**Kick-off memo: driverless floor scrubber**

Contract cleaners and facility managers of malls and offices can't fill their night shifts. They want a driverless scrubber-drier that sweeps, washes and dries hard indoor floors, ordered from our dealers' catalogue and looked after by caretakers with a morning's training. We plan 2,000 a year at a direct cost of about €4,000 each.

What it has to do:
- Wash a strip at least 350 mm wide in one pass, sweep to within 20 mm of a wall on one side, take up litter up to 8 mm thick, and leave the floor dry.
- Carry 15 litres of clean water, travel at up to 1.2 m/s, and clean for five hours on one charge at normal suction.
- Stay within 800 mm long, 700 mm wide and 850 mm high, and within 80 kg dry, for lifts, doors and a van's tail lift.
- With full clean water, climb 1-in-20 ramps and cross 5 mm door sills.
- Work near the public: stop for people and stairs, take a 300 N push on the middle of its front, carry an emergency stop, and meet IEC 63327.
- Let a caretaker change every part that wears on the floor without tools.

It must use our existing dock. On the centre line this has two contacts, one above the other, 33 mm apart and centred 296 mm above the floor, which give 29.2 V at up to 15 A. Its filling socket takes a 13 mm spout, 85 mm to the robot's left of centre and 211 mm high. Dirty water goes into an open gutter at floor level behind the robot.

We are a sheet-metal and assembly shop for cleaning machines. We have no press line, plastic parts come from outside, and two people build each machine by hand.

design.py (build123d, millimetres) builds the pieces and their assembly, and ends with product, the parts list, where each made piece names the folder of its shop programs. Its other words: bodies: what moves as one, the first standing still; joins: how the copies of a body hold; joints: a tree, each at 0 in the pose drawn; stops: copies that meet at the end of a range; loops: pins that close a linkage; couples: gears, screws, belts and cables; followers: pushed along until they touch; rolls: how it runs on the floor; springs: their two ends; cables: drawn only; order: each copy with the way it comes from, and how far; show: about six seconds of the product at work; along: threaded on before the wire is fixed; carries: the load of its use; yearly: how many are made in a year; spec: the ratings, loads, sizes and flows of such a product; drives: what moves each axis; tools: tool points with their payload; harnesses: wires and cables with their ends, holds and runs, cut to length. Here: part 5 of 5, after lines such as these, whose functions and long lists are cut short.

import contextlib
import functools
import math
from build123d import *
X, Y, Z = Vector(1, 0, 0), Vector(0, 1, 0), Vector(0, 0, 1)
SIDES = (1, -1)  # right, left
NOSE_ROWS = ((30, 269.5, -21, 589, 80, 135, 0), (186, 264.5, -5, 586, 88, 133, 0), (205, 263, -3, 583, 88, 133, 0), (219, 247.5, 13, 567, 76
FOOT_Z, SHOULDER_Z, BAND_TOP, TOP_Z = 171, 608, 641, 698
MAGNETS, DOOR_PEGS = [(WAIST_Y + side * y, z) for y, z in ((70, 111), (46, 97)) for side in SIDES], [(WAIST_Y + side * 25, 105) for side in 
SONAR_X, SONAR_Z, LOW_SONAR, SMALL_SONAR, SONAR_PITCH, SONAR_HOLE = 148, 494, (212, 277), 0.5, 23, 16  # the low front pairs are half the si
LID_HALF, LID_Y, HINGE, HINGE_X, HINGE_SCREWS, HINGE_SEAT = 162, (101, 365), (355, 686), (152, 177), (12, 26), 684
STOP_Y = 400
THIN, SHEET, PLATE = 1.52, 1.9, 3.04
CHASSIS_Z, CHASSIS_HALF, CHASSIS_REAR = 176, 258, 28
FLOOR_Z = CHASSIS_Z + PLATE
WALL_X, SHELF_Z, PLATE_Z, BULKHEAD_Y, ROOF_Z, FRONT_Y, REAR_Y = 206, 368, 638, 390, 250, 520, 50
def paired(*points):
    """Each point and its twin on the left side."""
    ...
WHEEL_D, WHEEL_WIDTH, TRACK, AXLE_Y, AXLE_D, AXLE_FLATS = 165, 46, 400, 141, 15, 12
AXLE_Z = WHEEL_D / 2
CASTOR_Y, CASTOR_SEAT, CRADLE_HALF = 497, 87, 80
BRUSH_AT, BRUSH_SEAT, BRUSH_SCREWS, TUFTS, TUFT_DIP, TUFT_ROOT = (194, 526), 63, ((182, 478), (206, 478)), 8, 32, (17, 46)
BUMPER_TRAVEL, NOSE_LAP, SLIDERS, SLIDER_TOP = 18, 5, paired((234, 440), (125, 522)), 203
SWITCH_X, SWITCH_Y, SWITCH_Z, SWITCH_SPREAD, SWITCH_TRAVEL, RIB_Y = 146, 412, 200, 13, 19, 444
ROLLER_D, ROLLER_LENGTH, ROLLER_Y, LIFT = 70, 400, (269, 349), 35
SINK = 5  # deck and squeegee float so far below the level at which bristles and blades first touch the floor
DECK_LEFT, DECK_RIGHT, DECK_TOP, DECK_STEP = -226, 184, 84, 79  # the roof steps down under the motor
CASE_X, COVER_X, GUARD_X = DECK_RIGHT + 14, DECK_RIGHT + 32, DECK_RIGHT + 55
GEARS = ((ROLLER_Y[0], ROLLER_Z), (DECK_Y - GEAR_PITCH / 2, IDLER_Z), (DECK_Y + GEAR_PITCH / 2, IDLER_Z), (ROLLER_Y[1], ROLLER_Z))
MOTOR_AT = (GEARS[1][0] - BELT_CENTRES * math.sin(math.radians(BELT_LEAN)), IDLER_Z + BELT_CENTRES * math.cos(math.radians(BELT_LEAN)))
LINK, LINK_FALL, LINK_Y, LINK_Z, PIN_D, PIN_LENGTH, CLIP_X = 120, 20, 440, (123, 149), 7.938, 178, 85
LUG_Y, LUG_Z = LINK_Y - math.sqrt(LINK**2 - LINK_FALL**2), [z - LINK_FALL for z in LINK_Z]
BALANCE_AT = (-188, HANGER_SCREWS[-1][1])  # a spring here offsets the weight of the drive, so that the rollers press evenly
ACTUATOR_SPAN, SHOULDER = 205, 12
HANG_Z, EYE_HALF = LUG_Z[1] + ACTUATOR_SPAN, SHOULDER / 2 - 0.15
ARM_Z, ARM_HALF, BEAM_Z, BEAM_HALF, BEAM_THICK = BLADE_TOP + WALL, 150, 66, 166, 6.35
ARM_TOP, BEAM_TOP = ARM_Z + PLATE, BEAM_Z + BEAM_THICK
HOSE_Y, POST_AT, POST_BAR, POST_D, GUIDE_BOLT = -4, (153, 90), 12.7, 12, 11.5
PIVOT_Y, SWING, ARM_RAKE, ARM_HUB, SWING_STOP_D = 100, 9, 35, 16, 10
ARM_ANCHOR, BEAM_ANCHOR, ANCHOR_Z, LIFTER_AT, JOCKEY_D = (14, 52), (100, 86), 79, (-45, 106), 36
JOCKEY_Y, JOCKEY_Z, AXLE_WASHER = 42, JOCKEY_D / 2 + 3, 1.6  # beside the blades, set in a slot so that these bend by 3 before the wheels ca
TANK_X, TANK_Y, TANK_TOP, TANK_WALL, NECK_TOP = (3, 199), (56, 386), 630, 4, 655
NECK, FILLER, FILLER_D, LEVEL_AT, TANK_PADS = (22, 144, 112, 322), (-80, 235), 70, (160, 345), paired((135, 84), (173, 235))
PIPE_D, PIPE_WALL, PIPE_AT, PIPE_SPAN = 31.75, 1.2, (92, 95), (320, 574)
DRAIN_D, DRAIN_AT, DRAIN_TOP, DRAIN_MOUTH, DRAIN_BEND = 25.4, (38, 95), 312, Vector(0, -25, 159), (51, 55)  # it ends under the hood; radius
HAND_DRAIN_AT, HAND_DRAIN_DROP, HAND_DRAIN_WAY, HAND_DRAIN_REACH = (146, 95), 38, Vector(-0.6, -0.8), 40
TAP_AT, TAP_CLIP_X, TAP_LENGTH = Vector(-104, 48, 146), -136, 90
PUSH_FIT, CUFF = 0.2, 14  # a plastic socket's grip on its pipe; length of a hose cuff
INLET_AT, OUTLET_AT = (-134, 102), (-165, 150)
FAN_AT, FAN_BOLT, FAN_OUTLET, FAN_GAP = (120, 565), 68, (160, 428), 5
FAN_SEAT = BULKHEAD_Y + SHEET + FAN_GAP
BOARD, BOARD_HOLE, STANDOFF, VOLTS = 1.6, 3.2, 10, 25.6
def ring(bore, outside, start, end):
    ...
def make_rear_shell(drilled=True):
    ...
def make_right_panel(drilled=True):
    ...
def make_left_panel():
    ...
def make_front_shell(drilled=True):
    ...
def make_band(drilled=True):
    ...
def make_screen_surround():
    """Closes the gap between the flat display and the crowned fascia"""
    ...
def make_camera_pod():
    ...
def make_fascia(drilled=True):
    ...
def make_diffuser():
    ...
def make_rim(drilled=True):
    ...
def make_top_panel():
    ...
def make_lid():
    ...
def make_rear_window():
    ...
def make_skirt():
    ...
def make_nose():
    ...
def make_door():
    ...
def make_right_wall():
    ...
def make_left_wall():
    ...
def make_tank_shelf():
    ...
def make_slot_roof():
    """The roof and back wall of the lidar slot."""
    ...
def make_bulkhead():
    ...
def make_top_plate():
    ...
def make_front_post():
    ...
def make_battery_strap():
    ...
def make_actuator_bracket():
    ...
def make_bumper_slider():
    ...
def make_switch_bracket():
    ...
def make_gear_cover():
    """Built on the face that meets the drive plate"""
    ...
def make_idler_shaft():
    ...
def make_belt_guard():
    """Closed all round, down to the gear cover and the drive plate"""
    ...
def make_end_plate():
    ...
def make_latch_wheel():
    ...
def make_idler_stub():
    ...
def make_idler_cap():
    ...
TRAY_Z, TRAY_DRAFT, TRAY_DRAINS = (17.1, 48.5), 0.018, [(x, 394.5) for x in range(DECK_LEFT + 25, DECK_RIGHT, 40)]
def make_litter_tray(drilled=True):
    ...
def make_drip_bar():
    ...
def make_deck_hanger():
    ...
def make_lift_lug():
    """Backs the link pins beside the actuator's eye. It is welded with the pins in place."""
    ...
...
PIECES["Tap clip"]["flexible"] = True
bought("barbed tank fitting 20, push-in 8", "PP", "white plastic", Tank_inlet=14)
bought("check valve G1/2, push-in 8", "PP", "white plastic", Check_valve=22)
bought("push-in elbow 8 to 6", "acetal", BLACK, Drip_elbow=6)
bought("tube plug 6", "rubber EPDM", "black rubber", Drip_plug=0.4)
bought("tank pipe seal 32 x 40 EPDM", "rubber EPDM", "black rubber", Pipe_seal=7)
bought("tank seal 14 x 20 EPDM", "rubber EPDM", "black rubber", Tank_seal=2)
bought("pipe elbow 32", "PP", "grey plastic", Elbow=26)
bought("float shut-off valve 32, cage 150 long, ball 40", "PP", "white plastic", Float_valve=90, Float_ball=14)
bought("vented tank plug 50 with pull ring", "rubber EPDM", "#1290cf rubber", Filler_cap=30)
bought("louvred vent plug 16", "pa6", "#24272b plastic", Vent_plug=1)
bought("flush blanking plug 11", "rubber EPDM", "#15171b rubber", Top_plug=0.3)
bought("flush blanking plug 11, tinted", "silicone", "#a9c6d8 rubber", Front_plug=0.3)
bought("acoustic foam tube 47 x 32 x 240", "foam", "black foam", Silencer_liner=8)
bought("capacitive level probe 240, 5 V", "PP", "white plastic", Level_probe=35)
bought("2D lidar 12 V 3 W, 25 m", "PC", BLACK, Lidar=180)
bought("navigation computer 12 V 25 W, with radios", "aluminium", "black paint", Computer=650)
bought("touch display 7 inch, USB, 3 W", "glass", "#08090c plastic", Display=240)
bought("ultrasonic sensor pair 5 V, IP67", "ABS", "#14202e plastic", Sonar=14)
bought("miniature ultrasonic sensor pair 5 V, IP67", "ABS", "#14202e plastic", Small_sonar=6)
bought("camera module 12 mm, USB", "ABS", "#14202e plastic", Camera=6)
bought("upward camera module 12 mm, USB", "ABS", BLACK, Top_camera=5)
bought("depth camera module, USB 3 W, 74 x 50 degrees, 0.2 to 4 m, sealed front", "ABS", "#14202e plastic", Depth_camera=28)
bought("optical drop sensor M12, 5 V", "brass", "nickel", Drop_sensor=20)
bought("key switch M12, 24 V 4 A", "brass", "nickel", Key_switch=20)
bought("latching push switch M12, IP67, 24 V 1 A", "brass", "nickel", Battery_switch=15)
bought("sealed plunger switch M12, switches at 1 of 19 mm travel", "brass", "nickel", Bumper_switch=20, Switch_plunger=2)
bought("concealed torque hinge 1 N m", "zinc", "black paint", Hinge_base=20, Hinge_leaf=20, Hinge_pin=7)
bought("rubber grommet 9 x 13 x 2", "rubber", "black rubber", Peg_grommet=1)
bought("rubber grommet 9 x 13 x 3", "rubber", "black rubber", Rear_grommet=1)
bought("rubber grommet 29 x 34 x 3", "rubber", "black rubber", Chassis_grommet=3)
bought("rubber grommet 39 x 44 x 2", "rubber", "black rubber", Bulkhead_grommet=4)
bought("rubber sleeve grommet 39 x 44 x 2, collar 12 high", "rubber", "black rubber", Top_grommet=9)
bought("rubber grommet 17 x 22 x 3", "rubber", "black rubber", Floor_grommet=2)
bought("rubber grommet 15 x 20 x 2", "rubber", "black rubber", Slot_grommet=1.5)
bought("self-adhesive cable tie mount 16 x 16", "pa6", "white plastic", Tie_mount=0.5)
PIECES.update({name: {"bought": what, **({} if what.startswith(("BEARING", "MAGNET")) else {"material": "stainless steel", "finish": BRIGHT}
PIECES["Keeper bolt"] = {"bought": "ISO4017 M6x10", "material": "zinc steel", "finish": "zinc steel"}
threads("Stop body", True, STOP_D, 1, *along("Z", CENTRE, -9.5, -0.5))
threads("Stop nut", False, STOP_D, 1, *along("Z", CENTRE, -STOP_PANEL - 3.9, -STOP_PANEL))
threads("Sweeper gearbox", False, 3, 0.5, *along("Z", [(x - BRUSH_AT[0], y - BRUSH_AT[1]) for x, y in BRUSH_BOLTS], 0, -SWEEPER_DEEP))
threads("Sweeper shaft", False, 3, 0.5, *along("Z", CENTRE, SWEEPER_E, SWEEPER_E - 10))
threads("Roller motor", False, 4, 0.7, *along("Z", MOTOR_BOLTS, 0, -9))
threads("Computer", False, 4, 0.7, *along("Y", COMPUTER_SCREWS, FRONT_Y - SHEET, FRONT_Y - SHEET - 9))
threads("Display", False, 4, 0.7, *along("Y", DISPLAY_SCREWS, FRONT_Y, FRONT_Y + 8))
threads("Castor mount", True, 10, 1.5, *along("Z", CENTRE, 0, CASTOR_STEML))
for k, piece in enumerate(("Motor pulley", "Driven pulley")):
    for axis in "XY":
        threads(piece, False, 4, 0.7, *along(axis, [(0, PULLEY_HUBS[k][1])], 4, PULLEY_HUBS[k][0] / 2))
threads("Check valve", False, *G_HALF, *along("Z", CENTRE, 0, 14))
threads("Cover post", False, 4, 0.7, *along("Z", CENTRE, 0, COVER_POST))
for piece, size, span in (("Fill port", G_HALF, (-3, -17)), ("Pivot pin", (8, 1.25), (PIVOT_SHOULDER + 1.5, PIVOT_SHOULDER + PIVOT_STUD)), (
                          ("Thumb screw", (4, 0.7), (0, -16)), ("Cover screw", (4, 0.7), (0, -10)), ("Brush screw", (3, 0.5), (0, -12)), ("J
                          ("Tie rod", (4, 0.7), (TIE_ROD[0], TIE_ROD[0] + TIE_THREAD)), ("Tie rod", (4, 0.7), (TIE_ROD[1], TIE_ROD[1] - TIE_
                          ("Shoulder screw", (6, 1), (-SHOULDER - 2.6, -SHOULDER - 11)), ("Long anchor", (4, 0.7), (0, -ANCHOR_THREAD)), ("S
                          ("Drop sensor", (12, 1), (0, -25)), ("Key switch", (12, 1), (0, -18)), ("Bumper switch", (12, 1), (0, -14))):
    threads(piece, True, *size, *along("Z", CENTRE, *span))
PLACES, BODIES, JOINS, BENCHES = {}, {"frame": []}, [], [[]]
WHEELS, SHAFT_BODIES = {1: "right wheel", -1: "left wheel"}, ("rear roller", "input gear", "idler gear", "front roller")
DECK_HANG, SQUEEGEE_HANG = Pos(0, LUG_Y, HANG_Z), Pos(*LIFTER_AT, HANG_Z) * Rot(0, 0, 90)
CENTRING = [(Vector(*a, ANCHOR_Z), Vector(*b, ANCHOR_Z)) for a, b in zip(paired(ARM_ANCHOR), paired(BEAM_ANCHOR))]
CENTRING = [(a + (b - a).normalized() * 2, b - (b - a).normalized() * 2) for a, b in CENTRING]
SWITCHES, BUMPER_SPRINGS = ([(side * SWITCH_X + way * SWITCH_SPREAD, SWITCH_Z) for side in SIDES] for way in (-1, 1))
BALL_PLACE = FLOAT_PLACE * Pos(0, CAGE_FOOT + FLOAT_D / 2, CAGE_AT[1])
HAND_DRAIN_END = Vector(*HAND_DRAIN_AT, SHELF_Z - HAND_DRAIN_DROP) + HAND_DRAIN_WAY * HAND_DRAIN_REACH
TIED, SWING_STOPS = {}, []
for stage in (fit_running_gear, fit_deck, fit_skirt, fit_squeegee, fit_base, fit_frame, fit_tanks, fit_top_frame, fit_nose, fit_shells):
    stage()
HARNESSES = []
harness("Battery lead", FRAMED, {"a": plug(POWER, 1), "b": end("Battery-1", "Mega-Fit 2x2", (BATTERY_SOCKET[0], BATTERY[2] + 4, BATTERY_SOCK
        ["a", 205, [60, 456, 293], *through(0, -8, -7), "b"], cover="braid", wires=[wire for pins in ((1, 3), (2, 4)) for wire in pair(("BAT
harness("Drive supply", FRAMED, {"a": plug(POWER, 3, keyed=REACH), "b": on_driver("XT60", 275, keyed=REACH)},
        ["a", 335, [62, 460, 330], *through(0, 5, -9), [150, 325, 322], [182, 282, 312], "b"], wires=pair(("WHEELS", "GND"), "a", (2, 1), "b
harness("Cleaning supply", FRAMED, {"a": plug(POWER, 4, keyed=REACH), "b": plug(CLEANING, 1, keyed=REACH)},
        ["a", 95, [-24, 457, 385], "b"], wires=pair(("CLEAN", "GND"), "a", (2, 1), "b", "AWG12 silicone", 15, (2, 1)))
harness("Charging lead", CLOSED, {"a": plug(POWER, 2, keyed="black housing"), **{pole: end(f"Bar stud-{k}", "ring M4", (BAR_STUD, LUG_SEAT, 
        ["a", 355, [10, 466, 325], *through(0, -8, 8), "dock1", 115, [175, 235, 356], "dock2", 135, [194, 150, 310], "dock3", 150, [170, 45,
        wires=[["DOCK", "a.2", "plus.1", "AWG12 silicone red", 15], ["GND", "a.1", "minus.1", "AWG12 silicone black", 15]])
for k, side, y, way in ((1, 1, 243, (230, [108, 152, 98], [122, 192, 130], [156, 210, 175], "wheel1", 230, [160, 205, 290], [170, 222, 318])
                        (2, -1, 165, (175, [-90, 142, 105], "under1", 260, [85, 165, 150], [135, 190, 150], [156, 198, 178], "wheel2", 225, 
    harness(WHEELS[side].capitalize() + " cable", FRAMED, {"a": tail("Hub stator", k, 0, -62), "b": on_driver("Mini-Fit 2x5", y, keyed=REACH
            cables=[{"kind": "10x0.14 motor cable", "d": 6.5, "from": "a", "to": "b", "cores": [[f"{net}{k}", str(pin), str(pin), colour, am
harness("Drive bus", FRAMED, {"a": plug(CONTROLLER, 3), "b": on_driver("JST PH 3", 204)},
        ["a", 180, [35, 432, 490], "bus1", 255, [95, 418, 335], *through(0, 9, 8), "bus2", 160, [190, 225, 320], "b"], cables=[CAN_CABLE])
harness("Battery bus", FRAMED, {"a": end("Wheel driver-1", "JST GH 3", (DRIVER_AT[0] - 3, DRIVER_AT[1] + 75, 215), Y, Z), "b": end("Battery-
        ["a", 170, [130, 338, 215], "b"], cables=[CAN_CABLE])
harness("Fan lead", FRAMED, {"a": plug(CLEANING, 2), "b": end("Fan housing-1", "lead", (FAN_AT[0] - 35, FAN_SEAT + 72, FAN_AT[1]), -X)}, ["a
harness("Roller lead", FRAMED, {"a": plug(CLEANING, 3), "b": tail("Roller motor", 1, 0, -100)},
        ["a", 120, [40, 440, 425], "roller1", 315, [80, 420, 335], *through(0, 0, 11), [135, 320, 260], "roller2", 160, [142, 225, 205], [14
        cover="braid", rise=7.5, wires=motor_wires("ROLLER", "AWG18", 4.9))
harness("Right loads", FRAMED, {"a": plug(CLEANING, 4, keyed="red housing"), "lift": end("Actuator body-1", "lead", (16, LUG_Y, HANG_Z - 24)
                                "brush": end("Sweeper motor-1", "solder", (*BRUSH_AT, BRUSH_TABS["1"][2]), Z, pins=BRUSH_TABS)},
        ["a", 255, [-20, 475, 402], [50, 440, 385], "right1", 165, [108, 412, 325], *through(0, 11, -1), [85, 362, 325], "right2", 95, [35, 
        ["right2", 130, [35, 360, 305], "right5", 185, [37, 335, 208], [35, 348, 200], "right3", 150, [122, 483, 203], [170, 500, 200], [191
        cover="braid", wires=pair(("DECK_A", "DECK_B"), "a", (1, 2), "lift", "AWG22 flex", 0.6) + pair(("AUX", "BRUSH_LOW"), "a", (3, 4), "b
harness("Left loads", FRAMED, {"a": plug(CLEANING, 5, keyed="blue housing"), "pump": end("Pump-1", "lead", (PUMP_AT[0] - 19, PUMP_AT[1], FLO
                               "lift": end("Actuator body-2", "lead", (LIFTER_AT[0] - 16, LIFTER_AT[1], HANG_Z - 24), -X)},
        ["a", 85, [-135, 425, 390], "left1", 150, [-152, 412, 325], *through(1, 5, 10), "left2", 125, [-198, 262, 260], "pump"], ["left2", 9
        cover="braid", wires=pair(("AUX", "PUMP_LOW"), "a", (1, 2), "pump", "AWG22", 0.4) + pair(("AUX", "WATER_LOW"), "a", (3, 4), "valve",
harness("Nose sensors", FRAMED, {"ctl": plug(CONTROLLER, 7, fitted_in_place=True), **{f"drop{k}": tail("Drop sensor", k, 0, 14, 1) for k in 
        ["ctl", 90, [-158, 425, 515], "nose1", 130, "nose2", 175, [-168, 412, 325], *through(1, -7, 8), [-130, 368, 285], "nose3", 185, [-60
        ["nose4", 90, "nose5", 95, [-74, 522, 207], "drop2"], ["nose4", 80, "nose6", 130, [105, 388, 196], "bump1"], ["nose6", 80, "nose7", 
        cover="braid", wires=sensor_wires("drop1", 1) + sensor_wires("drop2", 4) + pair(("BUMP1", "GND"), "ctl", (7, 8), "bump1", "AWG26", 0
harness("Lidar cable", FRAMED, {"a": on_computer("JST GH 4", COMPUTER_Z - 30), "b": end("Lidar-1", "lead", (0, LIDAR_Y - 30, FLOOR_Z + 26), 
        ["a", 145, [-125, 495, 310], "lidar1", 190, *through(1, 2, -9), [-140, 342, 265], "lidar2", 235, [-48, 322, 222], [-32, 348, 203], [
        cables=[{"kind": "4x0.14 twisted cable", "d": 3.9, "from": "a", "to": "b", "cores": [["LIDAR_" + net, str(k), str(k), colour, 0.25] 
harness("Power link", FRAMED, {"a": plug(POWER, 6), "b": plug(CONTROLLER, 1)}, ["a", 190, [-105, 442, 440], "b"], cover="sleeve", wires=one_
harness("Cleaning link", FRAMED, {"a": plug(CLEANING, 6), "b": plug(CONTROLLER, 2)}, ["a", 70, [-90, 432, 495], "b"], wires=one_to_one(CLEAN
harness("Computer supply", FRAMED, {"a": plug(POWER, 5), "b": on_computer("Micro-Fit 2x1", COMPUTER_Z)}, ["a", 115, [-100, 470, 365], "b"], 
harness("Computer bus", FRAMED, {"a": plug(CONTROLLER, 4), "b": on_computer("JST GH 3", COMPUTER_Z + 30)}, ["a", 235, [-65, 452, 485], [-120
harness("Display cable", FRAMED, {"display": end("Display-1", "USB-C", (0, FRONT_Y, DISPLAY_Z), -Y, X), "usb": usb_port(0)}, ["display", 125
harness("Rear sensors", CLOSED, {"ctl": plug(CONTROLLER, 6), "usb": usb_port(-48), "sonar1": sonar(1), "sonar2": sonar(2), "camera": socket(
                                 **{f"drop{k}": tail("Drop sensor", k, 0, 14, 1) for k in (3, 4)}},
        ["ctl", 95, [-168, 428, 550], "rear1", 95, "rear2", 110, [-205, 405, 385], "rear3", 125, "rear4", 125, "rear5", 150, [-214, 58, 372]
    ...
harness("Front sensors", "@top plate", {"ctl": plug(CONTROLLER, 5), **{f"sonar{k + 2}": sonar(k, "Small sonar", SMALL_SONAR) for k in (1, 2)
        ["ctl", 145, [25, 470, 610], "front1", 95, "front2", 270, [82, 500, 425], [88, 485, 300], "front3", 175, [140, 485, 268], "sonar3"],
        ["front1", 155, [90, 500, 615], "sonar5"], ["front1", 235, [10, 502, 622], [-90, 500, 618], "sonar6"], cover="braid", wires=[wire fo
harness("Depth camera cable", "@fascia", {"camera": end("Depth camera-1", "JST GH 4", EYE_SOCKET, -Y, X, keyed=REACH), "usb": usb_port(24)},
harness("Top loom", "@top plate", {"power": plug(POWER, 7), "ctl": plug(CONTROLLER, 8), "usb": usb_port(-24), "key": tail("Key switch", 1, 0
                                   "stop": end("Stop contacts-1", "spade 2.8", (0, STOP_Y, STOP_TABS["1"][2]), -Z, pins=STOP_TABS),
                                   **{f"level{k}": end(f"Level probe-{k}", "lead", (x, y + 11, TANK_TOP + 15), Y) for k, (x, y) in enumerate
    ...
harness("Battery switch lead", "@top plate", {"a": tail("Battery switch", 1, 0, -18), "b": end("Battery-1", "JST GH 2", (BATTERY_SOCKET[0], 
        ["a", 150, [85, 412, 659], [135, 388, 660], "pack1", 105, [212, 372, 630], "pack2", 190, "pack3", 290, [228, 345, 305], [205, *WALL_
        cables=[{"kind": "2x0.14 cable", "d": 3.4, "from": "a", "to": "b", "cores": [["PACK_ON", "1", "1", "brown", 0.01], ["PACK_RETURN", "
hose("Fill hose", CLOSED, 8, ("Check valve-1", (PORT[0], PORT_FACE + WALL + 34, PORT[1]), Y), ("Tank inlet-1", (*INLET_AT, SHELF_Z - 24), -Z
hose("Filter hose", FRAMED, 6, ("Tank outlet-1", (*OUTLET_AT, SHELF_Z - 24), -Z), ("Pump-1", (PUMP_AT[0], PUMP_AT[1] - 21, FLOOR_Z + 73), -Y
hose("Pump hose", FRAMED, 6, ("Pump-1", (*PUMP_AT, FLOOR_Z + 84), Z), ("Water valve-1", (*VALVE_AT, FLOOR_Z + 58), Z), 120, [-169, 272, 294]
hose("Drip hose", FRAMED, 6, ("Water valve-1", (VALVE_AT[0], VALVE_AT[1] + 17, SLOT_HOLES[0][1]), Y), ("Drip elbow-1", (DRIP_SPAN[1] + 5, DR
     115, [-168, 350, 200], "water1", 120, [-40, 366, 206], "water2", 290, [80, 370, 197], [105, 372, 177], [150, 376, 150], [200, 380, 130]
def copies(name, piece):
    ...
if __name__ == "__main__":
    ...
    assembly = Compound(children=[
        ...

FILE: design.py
        *copies("Idler shaft", make_idler_shaft()),  # Idler shaft
        *copies("Gear cover", make_gear_cover()),  # Gear cover
        *copies("Motor pulley", make_motor_pulley()),  # Motor pulley
        *copies("Short set screw", set_screw(4, 6)),  # Short set screw
        *copies("Driven pulley", make_driven_pulley()),  # Driven pulley
        *copies("Belt", make_belt()),  # Belt
        *copies("Belt guard", make_belt_guard()),  # Belt guard
        *copies("Screw M4x30", screw(4, 30, 7.6, 2.2, 2.5, dome=True)),  # Screw M4x30
        *copies("Drip bar", make_drip_bar()),  # Drip bar
        *copies("Drip plug", solid_of((0, -8), (6.5, -8), (6.5, 0), (7.5, 0), (7.5, 1.5), (0, 1.5))),  # Drip plug
        *copies("Drip elbow", make_drip_elbow()),  # Drip elbow
        *copies("Plate dowel", dowel(5, 14)),  # Plate dowel
        *copies("Deck hanger", make_deck_hanger()),  # Deck hanger
        *copies("Lift lug", make_lift_lug()),  # Lift lug
        *copies("Screw M5x10", screw(5, 10, 9.5, 2.75, 3, dome=True)),  # Screw M5x10
        *copies("Spring seat", make_spring_seat()),  # Spring seat
        *copies("Balance spring", make_balance_spring()),  # Balance spring
        *copies("Roller", make_roller()),  # Roller
        *copies("End plate", make_end_plate()),  # End plate
        *copies("Idler stub", make_idler_stub()),  # Idler stub
        *copies("Idler cap", make_idler_cap()),  # Idler cap
        *copies("Latch wheel", make_latch_wheel()),  # Latch wheel
        *copies("Latch stud", ring(0, 5, 0, 15)),  # Latch stud
        *copies("Wave washer", ring(5.3, 10, 0, 0.5)),  # Wave washer
        *copies("Litter tray", make_litter_tray()),  # Litter tray
        *copies("Keeper bolt", make_keeper_bolt()),  # Keeper bolt
        *copies("Lock nut M6", nut(6, 10, 5.2, 1.8)),  # Lock nut M6
        *copies("Lift yoke", make_lift_yoke()),  # Lift yoke
        *copies("Link bush", solid_of((8, -1), (15, -1), (15, 0), (10, 0), (10, 3), (8, 3))),  # Link bush
        *copies("Actuator body", make_actuator_body()),  # Actuator body
        *copies("Actuator rod", make_actuator_rod()),  # Actuator rod
        *copies("Link pin", make_link_pin()),  # Link pin
        *copies("E clip", make_e_clip()),  # E clip
        *copies("Skirt", make_skirt()),  # Skirt
        *copies("Tapping screw 4.2x13", tapping_screw(4.2, 13)),  # Tapping screw 4.2x13
        *copies("Squeegee beam", make_squeegee_beam()),  # Squeegee beam
        *copies("Beam lug", make_beam_lug()),  # Beam lug
        *copies("Pivot bush", make_pivot_bush()),  # Pivot bush
        *copies("Guide post", make_guide_post()),  # Guide post
        *copies("Screw M5x12", screw(5, 12, 9.5, 2.75, 3, dome=True)),  # Screw M5x12
        *copies("Stop sleeve", ring(6.4, SWING_STOP_D, 0, 8)),  # Stop sleeve
        *copies("Screw M5x16", screw(5, 16, 9.5, 2.75, 3, dome=True)),  # Screw M5x16
        *copies("Short anchor", anchor(ANCHOR_Z - BEAM_Z - PLATE)),  # Short anchor
        *copies("Lock nut M4", nut(4, 7, 3.2, 1.8)),  # Lock nut M4
        *copies("Jockey wheel", solid_of((10.1, 0), (JOCKEY_D, 0, 3), (JOCKEY_D, 2 * EYE_HALF, 3), (10.1, 2 * EYE_HALF))),  # Jockey wheel
        *copies("Jockey axle", make_jockey_axle()),  # Jockey axle
        *copies("Axle washer", ring(6.4, 18, 0, AXLE_WASHER)),  # Axle washer
        *copies("Shoulder screw", screw(6, 11, 13, 5.5, 4, shoulder=SHOULDER)),  # Shoulder screw
        *copies("Squeegee arm", make_squeegee_arm()),  # Squeegee arm
        *copies("Pivot pin", make_pivot_pin()),  # Pivot pin
        *copies("Long anchor", anchor(ANCHOR_Z - ARM_Z - PLATE)),  # Long anchor
        *copies("Pivot washer", ring(8.4, 24, 0, 2)),  # Pivot washer
        *copies("Pivot nut", nut(8, 13, 6.8, 2.4)),  # Pivot nut
        *copies("Centring spring", make_centring_spring()),  # Centring spring
        *copies("Down spring", make_down_spring()),  # Down spring
        *copies("Squeegee core", make_squeegee_core()),  # Squeegee core
        *copies("Blade peg", ring(0, 4, 0, 8)),  # Blade peg
        *copies("Rear blade", make_rear_blade()),  # Rear blade
        *copies("Front blade", make_front_blade()),  # Front blade
        *copies("Squeegee carrier", make_squeegee_carrier()),  # Squeegee carrier
        *copies("Hose cuff", ring(30.6, 38, 0, CUFF)),  # Hose cuff
        *copies("Thumb screw", thumb_screw(16)),  # Thumb screw
        *copies("Switch bracket", make_switch_bracket()),  # Switch bracket
        *copies("Bumper switch", solid_of((0, 12), (16, 12), (16, 0), (12, 0), (12, -14), (5.1, -14), (5.1, -11), (8, -11), (8, SWITCH_TRAVEL - 9), (0, SWITCH_TRAVEL - 9))),  # Bumper switch
        *copies("Switch plunger", solid_of((0, -9), (7.9, -9), (7.9, -11), (5, -11), (5, -33.7, 2), (0, -33.7))),  # Switch plunger
        *copies("Cap screw M4x6", screw(4, 6, 7, 4, 3)),  # Cap screw M4x6
        *copies("Bumper spring", make_bumper_spring()),  # Bumper spring
        *copies("Lidar", make_lidar()),  # Lidar
        *copies("Pump", make_pump()),  # Pump
        *copies("Water valve", make_water_valve()),  # Water valve
        *copies("Wheel driver", make_wheel_driver()),  # Wheel driver
        *copies("Battery", make_battery()),  # Battery
        *copies("Tank pad", make_tank_pad()),  # Tank pad
        *copies("Battery strap", make_battery_strap()),  # Battery strap
        *copies("Bumper slider", make_bumper_slider()),  # Bumper slider
        *copies("Nose", make_nose()),  # Nose
        *copies("Slider washer", ring(4.3, 16, 0, 1.2)),  # Slider washer
        *copies("Tapping screw 4.2x38", tapping_screw(4.2, 38)),  # Tapping screw 4.2x38
        *copies("Slot roof", make_slot_roof()),  # Slot roof
        *copies("Slot grommet", grommet(15, 20, SHEET)),  # Slot grommet
        *copies("Right wall", make_right_wall()),  # Right wall
        *copies("Peg grommet", grommet(9, 13, SHEET)),  # Peg grommet
        *copies("Suction pipe", make_suction_pipe()),  # Suction pipe
        *copies("Pipe flange", make_pipe_flange()),  # Pipe flange
        *copies("Shelf stud", ring(0, 4, 0, 12)),  # Shelf stud
        *copies("Drain pipe", make_drain_pipe()),  # Drain pipe
        *copies("Drain valve", make_drain_valve()),  # Drain valve
        *copies("Drain elbow", make_drain_elbow()),  # Drain elbow
        *copies("Drain tap", make_drain_tap()),  # Drain tap
        *copies("Tap clip", make_tap_clip()),  # Tap clip
        *copies("Overflow pipe", make_overflow_pipe()),  # Overflow pipe
        *copies("Tank bearer", make_tank_bearer()),  # Tank bearer
        *copies("Tank shelf", make_tank_shelf()),  # Tank shelf
        *copies("Actuator bracket", make_actuator_bracket()),  # Actuator bracket
        *copies("Left wall", make_left_wall()),  # Left wall
        *copies("Screw M4x6", screw(4, 6, 7.6, 2.2, 2.5, dome=True)),  # Screw M4x6
        *copies("Recovery tank", make_recovery_tank()),  # Recovery tank
        *copies("Pipe seal", grommet(PIPE_D - 1.2, 40, TANK_WALL)),  # Pipe seal
        *copies("Tank seal", grommet(13.1, 20, TANK_WALL, 0.8)),  # Tank seal
        *copies("Level probe", solid_of((0, -240), (8, -240), (8, -12), (14, -9), (14, 2), (22, 2), (22, 20), (0, 20))),  # Level probe
        *copies("Clean tank", make_clean_tank()),  # Clean tank
        *copies("Tank inlet", tank_fitting(26, 24)),  # Tank inlet
        *copies("Tank outlet", tank_fitting(24, 24)),  # Tank outlet
        *copies("Water filter", make_water_filter()),  # Water filter
        *copies("Elbow", make_elbow()),  # Elbow
        *copies("Bulkhead", make_bulkhead()),  # Bulkhead
        *copies("Standoff", ring(3, 4.2, 0, STANDOFF)),  # Standoff
        *copies("Bulkhead grommet", grommet(39, 44, SHEET)),  # Bulkhead grommet
        *copies("Power board", make_power_board()),  # Power board
        *copies("Cleaning board", make_cleaning_board()),  # Cleaning board
        *copies("Controller board", make_controller_board()),  # Controller board
        *copies("Fan gasket", make_fan_gasket()),  # Fan gasket
        *copies("Fan spacer", ring(4.3, 8, 0, FAN_GAP)),  # Fan spacer
        *copies("Fan housing", make_fan_housing()),  # Fan housing
        *copies("Fan impeller", make_fan_impeller()),  # Fan impeller
        *copies("Screw M4x12", screw(4, 12, 7.6, 2.2, 2.5, dome=True)),  # Screw M4x12
        *copies("Silencer liner", ring(32, SILENCER[0] - 2 * SILENCER[1], 0, SILENCER[2])),  # Silencer liner
        *copies("Silencer", make_silencer()),  # Silencer
        *copies("Float valve", make_float_valve()),  # Float valve
        *copies("Float ball", make_float_ball()),  # Float ball
        *copies("Front post", make_front_post()),  # Front post
        *copies("Computer", make_computer()),  # Computer
        *copies("Display", make_display()),  # Display
        *copies("Top plate", make_top_plate()),  # Top plate
        *copies("Top grommet", grommet(39, 44, SHEET, collar=12)),  # Top grommet
        *copies("Key switch", barrel(19, 8, 18)),  # Key switch
        *copies("Battery switch", barrel(17, 6, 18)),  # Battery switch
        *copies("Spill kerb", make_spill_kerb()),  # Spill kerb
        *copies("Neck gasket", make_neck_gasket()),  # Neck gasket
        *copies("Filler gasket", make_filler_gasket()),  # Filler gasket
        *copies("Overflow gasket", make_overflow_gasket()),  # Overflow gasket
        *copies("Tie rod", make_tie_rod()),  # Tie rod
        *copies("Cover post", nut(4, 7, COVER_POST)),  # Cover post
        *copies("Cover stud", make_cover_stud()),  # Cover stud
        *copies("Retaining washer", ring(3.95, 8, 0, 0.5)),  # Retaining washer
        *copies("Strainer basket", make_strainer_basket()),  # Strainer basket
        *copies("Tank gasket", make_tank_gasket()),  # Tank gasket
        *copies("Tank cover", make_tank_cover()),  # Tank cover
        *copies("Cover screw", thumb_screw(10)),  # Cover screw
        *copies("Filler cap", make_filler_cap()),  # Filler cap
        *copies("Rear shell", make_rear_shell()),  # Rear shell
        *copies("Sonar", make_sonar()),  # Sonar

        *copies("Camera", solid_of((0, -12), (11.9, -12), (11.9, 0), (16, 0), (15, 1.2), (0, 1.2))),  # Camera
        *copies("Charging bar", make_charging_bar()),  # Charging bar
        *copies("Bar stud", ring(0, 4, 0, 15)),  # Bar stud
        *copies("Nut M4", nut(4, 7, 3.2)),  # Nut M4
        *copies("Port gasket", make_port_gasket()),  # Port gasket
        *copies("Fill port", make_fill_port()),  # Fill port
        *copies("Check valve", solid_of((G_HALF[0], 0), (28, 0), (28, 22), (16, 26), (16, 34), (6, 34), (6, 14), (G_HALF[0], 14))),  # Check valve
        *copies("Lamp board", make_lamp_board()),  # Lamp board
        *copies("Front shell", make_front_shell()),  # Front shell
        *copies("Small sonar", make_sonar(SMALL_SONAR)),  # Small sonar
        *copies("Right panel", make_right_panel()),  # Right panel
        *copies("Left panel", make_left_panel()),  # Left panel
        *copies("Band", make_band()),  # Band
        *copies("Diffuser", make_diffuser()),  # Diffuser
        *copies("Vent plug", make_vent_plug()),  # Vent plug
        *copies("Fascia", make_fascia()),  # Fascia
        *copies("Screen surround", make_screen_surround()),  # Screen surround
        *copies("Camera pod", make_camera_pod()),  # Camera pod
        *copies("Depth camera", make_depth_camera()),  # Depth camera
        *copies("Rim", make_rim()),  # Rim
        *copies("Top camera", ring(0, 11.9, -12, 0)),  # Top camera
        *copies("Rear window", make_rear_window()),  # Rear window
        *copies("Lid", make_lid()),  # Lid
        *copies("Hinge base", hinge_leaf()),  # Hinge base
        *copies("Hinge leaf", hinge_leaf()),  # Hinge leaf
        *copies("Hinge pin", ring(0, 5, -24, 24)),  # Hinge pin
        *copies("Tapping screw 3.5x9.5", tapping_screw(3.5, 9.5)),  # Tapping screw 3.5x9.5
        *copies("Top panel", make_top_panel()),  # Top panel
        *copies("Stop body", make_stop_body()),  # Stop body
        *copies("Stop head", make_stop_head()),  # Stop head
        *copies("Stop nut", make_stop_nut()),  # Stop nut
        *copies("Stop contacts", make_stop_contacts()),  # Stop contacts
        *copies("Top plug", blanking_plug()),  # Top plug
        *copies("Front plug", blanking_plug()),  # Front plug
        *copies("Door", make_door()),  # Door
        *copies("Magnet", ring(0, 15, 0, 5)),  # Magnet
    ])


def hinge(moves, on, at, axis, name=None, **more):
    return {"name": name or moves, "type": "hinge", "on": on, "moves": moves, "at": list(at), "axis": list(axis), **more}


def slide(moves, on, at, axis, travel, name=None, back=0, **more):
    return {**hinge(moves, on, at, axis, name, **more), "type": "slide", "range": [-back, travel]}


def drive(joint, fixed, moving, rated, peak, speed, **more):
    return {"joint": joint, "by": [fixed, moving], "rated": rated, "peak": peak, "speed": speed, **more}


product = {
    "name": "Autonomous floor scrubber",
    "yearly": 2000,
    "pieces": PIECES,
    "bodies": BODIES,
    "joins": JOINS,
    "joints": [
        *(hinge(wheel, "frame", (side * TRACK / 2, AXLE_Y, AXLE_Z), -X) for side, wheel in WHEELS.items()),
        hinge("castor", "frame", (0, CASTOR_Y, CASTOR_SEAT), Z),
        *(hinge(f"castor wheel {k}", "castor", (0, CASTOR_Y - CASTOR_OFF, CASTOR_D / 2), -X) for k in (1, 2)),
        hinge("side brush", "frame", (*BRUSH_AT, BRUSH_SEAT), Z),
        hinge("deck actuator", "frame", DECK_HANG.position, X),
        slide("deck rod", "deck actuator", (0, LUG_Y, HANG_Z - 140), Z, LIFT, "deck lift", SINK),
        hinge("lower yoke", "frame", (0, LINK_Y, LINK_Z[0]), -X, range=YOKE_SWING),
        hinge("upper yoke", "frame", (0, LINK_Y, LINK_Z[1]), -X, range=YOKE_SWING),
        hinge("deck", "lower yoke", (0, LUG_Y, LUG_Z[0]), X),
        hinge("roller motor", "deck", (DECK_RIGHT, *MOTOR_AT), X),
        *(hinge(body, "deck", (CASE_X - 4, *at), X) for body, at in zip(SHAFT_BODIES, GEARS)),
        slide("carriage", "frame", (*POST_AT, CHASSIS_Z), Z, LIFT, "squeegee lift", SINK),
        hinge("squeegee", "carriage", (0, PIVOT_Y, BEAM_Z), Z, "squeegee swing", range=[-SWING, SWING]),
        *(hinge(wheel.replace("wheel", "jockey"), "squeegee", (side * (ARM_HALF - 9), JOCKEY_Y, JOCKEY_Z), -X) for side, wheel in WHEELS.items()),
        slide("bumper", "frame", (*SLIDERS[2], FLOOR_Z), -Y, BUMPER_TRAVEL),
        *(slide(body, "frame", (x, SWITCH_Y, z), -Y, SWITCH_TRAVEL) for body, (x, z) in zip(("right plunger", "left plunger"), SWITCHES)),
        hinge("fan", "frame", (FAN_AT[0], FAN_SEAT + 54, FAN_AT[1]), Y),
        slide("float", "frame", BALL_PLACE.position, Z, 116.5),
        hinge("lid", "frame", (0, *HINGE), -X, range=[0, 95], holds_by=["Hinge base-1", "Hinge leaf-1"]),
        slide("stop button", "frame", (0, STOP_Y, TOP_Z), -Z, 4, holds_by=["Stop body-1", "Stop head-1"]),
        *(slide(body, "frame", (side * CHASSIS_HALF, *MAGNETS[0]), X * side, 440, loose=True) for side, body in zip(SIDES, ("right door", "left door"))),
        slide("tray", "deck", (0, 400, TRAY_Z[0]), -X, 440, comes_out=True, after={"left door": 440}),  # a magnet holds it home
    ],
    "stops": [{"joint": "squeegee swing", "at": side * SWING, "between": ["Squeegee arm-1", head]} for side, head in zip(SIDES, SWING_STOPS)]
             + [{"joint": "bumper", "at": BUMPER_TRAVEL, "between": ["Nose-1", "Chassis-1"]}],
    "loops": [{"between": [body, "deck"], "at": [0, LUG_Y, LUG_Z[1]], "axis": [1, 0, 0]} for body in ("upper yoke", "deck rod")],
    "couples": [{"follows": "input gear", "drive": "rear roller", "ratio": -1, "between": ["Gear-2", "Gear-1"]},
                {"follows": "idler gear", "drive": "input gear", "ratio": -1, "between": ["Gear-3", "Gear-2"]},
                {"follows": "front roller", "drive": "idler gear", "ratio": -1, "between": ["Gear-4", "Gear-3"]},
                {"follows": "roller motor", "drive": "input gear", "between": ["Motor pulley-1", "Driven pulley-1"], "belt": "Belt-1"}],
    "followers": [{"joint": body, "between": [f"Switch plunger-{k}", "Nose-1"], "toward": -1} for k, body in enumerate(("right plunger", "left plunger"), 1)],
    "springs": [*({"copy": f"Down spring-{k}", "from": ["carriage", [*at, BEAM_TOP]], "to": ["frame", [*at, CHASSIS_Z]]} for k, at in enumerate(paired(POST_AT), 1)),
                {"copy": "Balance spring-1", "from": ["deck", [*BALANCE_AT, DECK_TOP + SEAT_THICK]], "to": ["frame", [*BALANCE_AT, CHASSIS_Z - SEAT_THICK]]},
                *({"copy": f"Centring spring-{k}", "from": ["squeegee", list(a)], "to": ["carriage", list(b)]} for k, (a, b) in enumerate(CENTRING, 1)),
                *({"copy": f"Bumper spring-{k}", "from": ["frame", [x, SWITCH_Y, z]], "to": ["bumper", [x, SWITCH_Y + SPRINGS["Bumper spring"][4], z]]} for k, (x, z) in enumerate(BUMPER_SPRINGS, 1))],
    "rolls": {"along": [0, 1, 0], "wheels": [["right wheel", "Hub tyre-1"], ["left wheel", "Hub tyre-2"], ["castor wheel 1", "Castor left wheel-1"], ["castor wheel 2", "Castor right wheel-1"]]},
    "drives": [*(drive(wheel, f"Hub stator-{k}", f"Hub rotor-{k}", 5.5, 16, 1200) for k, wheel in enumerate(WHEELS.values(), 1)),
               drive("side brush", "Sweeper gearbox-1", "Sweeper shaft-1", 0.9, 2, 1020),
               drive("rear roller", "Roller motor-1", "Roller motor rotor-1", 1.4, 3.5, 4800),
               drive("deck lift", "Actuator body-1", "Actuator rod-1", 300, 400, 10, brake=True),  # no brake but a screw that locks itself
               drive("squeegee lift", "Actuator body-2", "Actuator rod-2", 150, 150, 10, brake=True),  # likewise, at its bridge's current limit
               drive("fan", "Fan housing-1", "Fan impeller-1", 0.08, 0.16, 108000)],
    "tools": [{"on": "Clean tank-1", "at": [-sum(TANK_X) / 2, sum(TANK_Y) / 2, (SHELF_Z + TANK_TOP) / 2], "payload_kg": 15}],
    # Rails, all from the power board: BAT 25.6 V 30 A from the battery (35 A fuse, two AWG12 a pole); behind both stop relays WHEELS and CLEAN (each 20 A fuse, AWG12);
    #   behind the key switch (4 A fuse) 12 V 5 A for computer, lidar, display and cameras (3.5 A) and 5 V 3 A for controller, sensors and lamps; DOCK 29.2 V 15 A (20 A fuse, AWG12) into BAT through an ideal diode.
    # Hub motors and their encoders: wheel driver, wheel cables; it takes the drive supply and the drive bus (CAN), which runs on to the battery's management board.
    # Fan 7.8 A and roller motor 4.9 A: drivers of their own, fused on the cleaning board; fan lead, roller lead.
    # Deck lift, side brush, drain valve: a bridge and two switches of the cleaning board; right loads. Squeegee lift, pump, water valve: likewise; left loads.
    # Battery switch: its own lead to the pack's management board, which makes every rail and the pack's plug dead.
    # Stop button (a relay coil on each channel; the controller reads both channels and both contacts) and key switch: power board; level probes: controller; top camera: computer; all in the top loom.
    # Sonars, drop sensors, bumper switches and lamps: controller; front, nose and rear sensors. Lidar, display and cameras: computer, a cable each.
    "cables": [{"d": 36, "finish": "black rubber",  # a 4:1 stretch hose between its two cuffs, drawn as a cable
                "through": [["squeegee", [0, HOSE_Y, SPIGOT_TOP], [0, 0, 1]], ["frame", [22, 18, 132], [0.6, 0.5, 0.6]], ["frame", [72, 56, FLOOR_Z], [0.3, 0.3, 0.9]], ["frame", [*PIPE_AT, PIPE_SPAN[0]], [0, 0, 1]]]},
               {"d": 36, "finish": "black rubber",  # the hand drain's stretch hose, likewise
                "through": [["frame", list(HAND_DRAIN_END), list(HAND_DRAIN_WAY)], ["frame", [62, 46, 324], [-1, 0, -0.2]], ["frame", [-42, 46, 250], [-0.3, 0, -1]], ["frame", [-58, 44, FLOOR_Z], [-0.3, 0, -1]], ["frame", list(TAP_AT), [-1, 0, 0]]]},
               {"d": 10, "finish": "white rubber",  # the strainer's silicone tube, long enough to come out of the filler
                "through": [["frame", [*OUTLET_AT, SHELF_Z + 12], [0, 0, 1]], ["frame", [-150, 160, 540], [0.2, 0.2, 1]], ["frame", [-92, 222, 540], [0.2, 0.2, -1]], ["frame", [*FILLER, FILTER_TOP], [0, 0, -1]]]},
               {"d": 1.5, "finish": "white plastic",  # its cord, tied to the filler's plug
                "through": [["frame", [FILLER[0], FILLER[1] + 11, FILTER_TOP - 16], [0, 0, 1]], ["frame", [FILLER[0], FILLER[1] + 11, NECK_TOP], [0, 0, 1]]]}],
    "harnesses": HARNESSES,
    "order": BENCHES[0],
    "show": [{"move": {"deck lift": LIFT, "squeegee lift": LIFT}, "seconds": 0.8},
             {"move": {"roll": 200}, "seconds": 0.8},
             {"move": {"deck lift": 0, "squeegee lift": 0}, "seconds": 0.8},
             {"move": {"roll": 650, "side brush": 1080, "rear roller": 2880, "fan": 7200, "squeegee swing": SWING / 2}, "light": True, "seconds": 1.5, "steady": True},
             {"move": {"roll": 1100, "side brush": 2160, "rear roller": 5760, "fan": 14400, "squeegee swing": 0}, "seconds": 1.5, "steady": True},
             {"move": {"lid": 90}, "seconds": 0.8},
             {"move": {"lid": 0}, "seconds": 0.8}],
    "carries": [{"on": ["Clean tank-1"], "newtons": 150}, {"on": ["Recovery tank-1"], "newtons": 150}],
    "spec": {"grams": 70000, "volts": 25.6, "watts": 255, "run_hours": 5, "size": [616, None, 731],
             "loads": [{"on": "Nose-1", "newtons": 300, "way": [0, -1, 0], "at": [0, NOSE_ROWS[1][3], CHASSIS_Z]},
                       {"on": "Squeegee carrier-1", "newtons": 242, "way": [0, 1, 0], "at": [0, -54, 38]},  # reversing into a step
                       {"in": "Recovery tank-1", "bar": 0.08}],  # the fan's vacuum with the hose blocked, given as a pressure
             "flows": [{"of": "water", "bar": 0.1, "in": [*PIPE_AT, PIPE_SPAN[0] + 2], "out": list(ELBOW.position + SPOUT_ROOT + SPOUT_WAY * (SPOUT - 3)), "bore": 25},
                       {"of": "water", "bar": 0.03, "in": [*HAND_DRAIN_AT, SHELF_Z + 5], "out": list(HAND_DRAIN_END - HAND_DRAIN_WAY * 2), "bore": 24},
                       {"of": "water", "bar": 0.03, "in": [*DRAIN_AT, SHELF_Z + 5], "out": list(DRAIN_MOUTH + Vector(0, 2, 1)), "bore": 20}]},
}
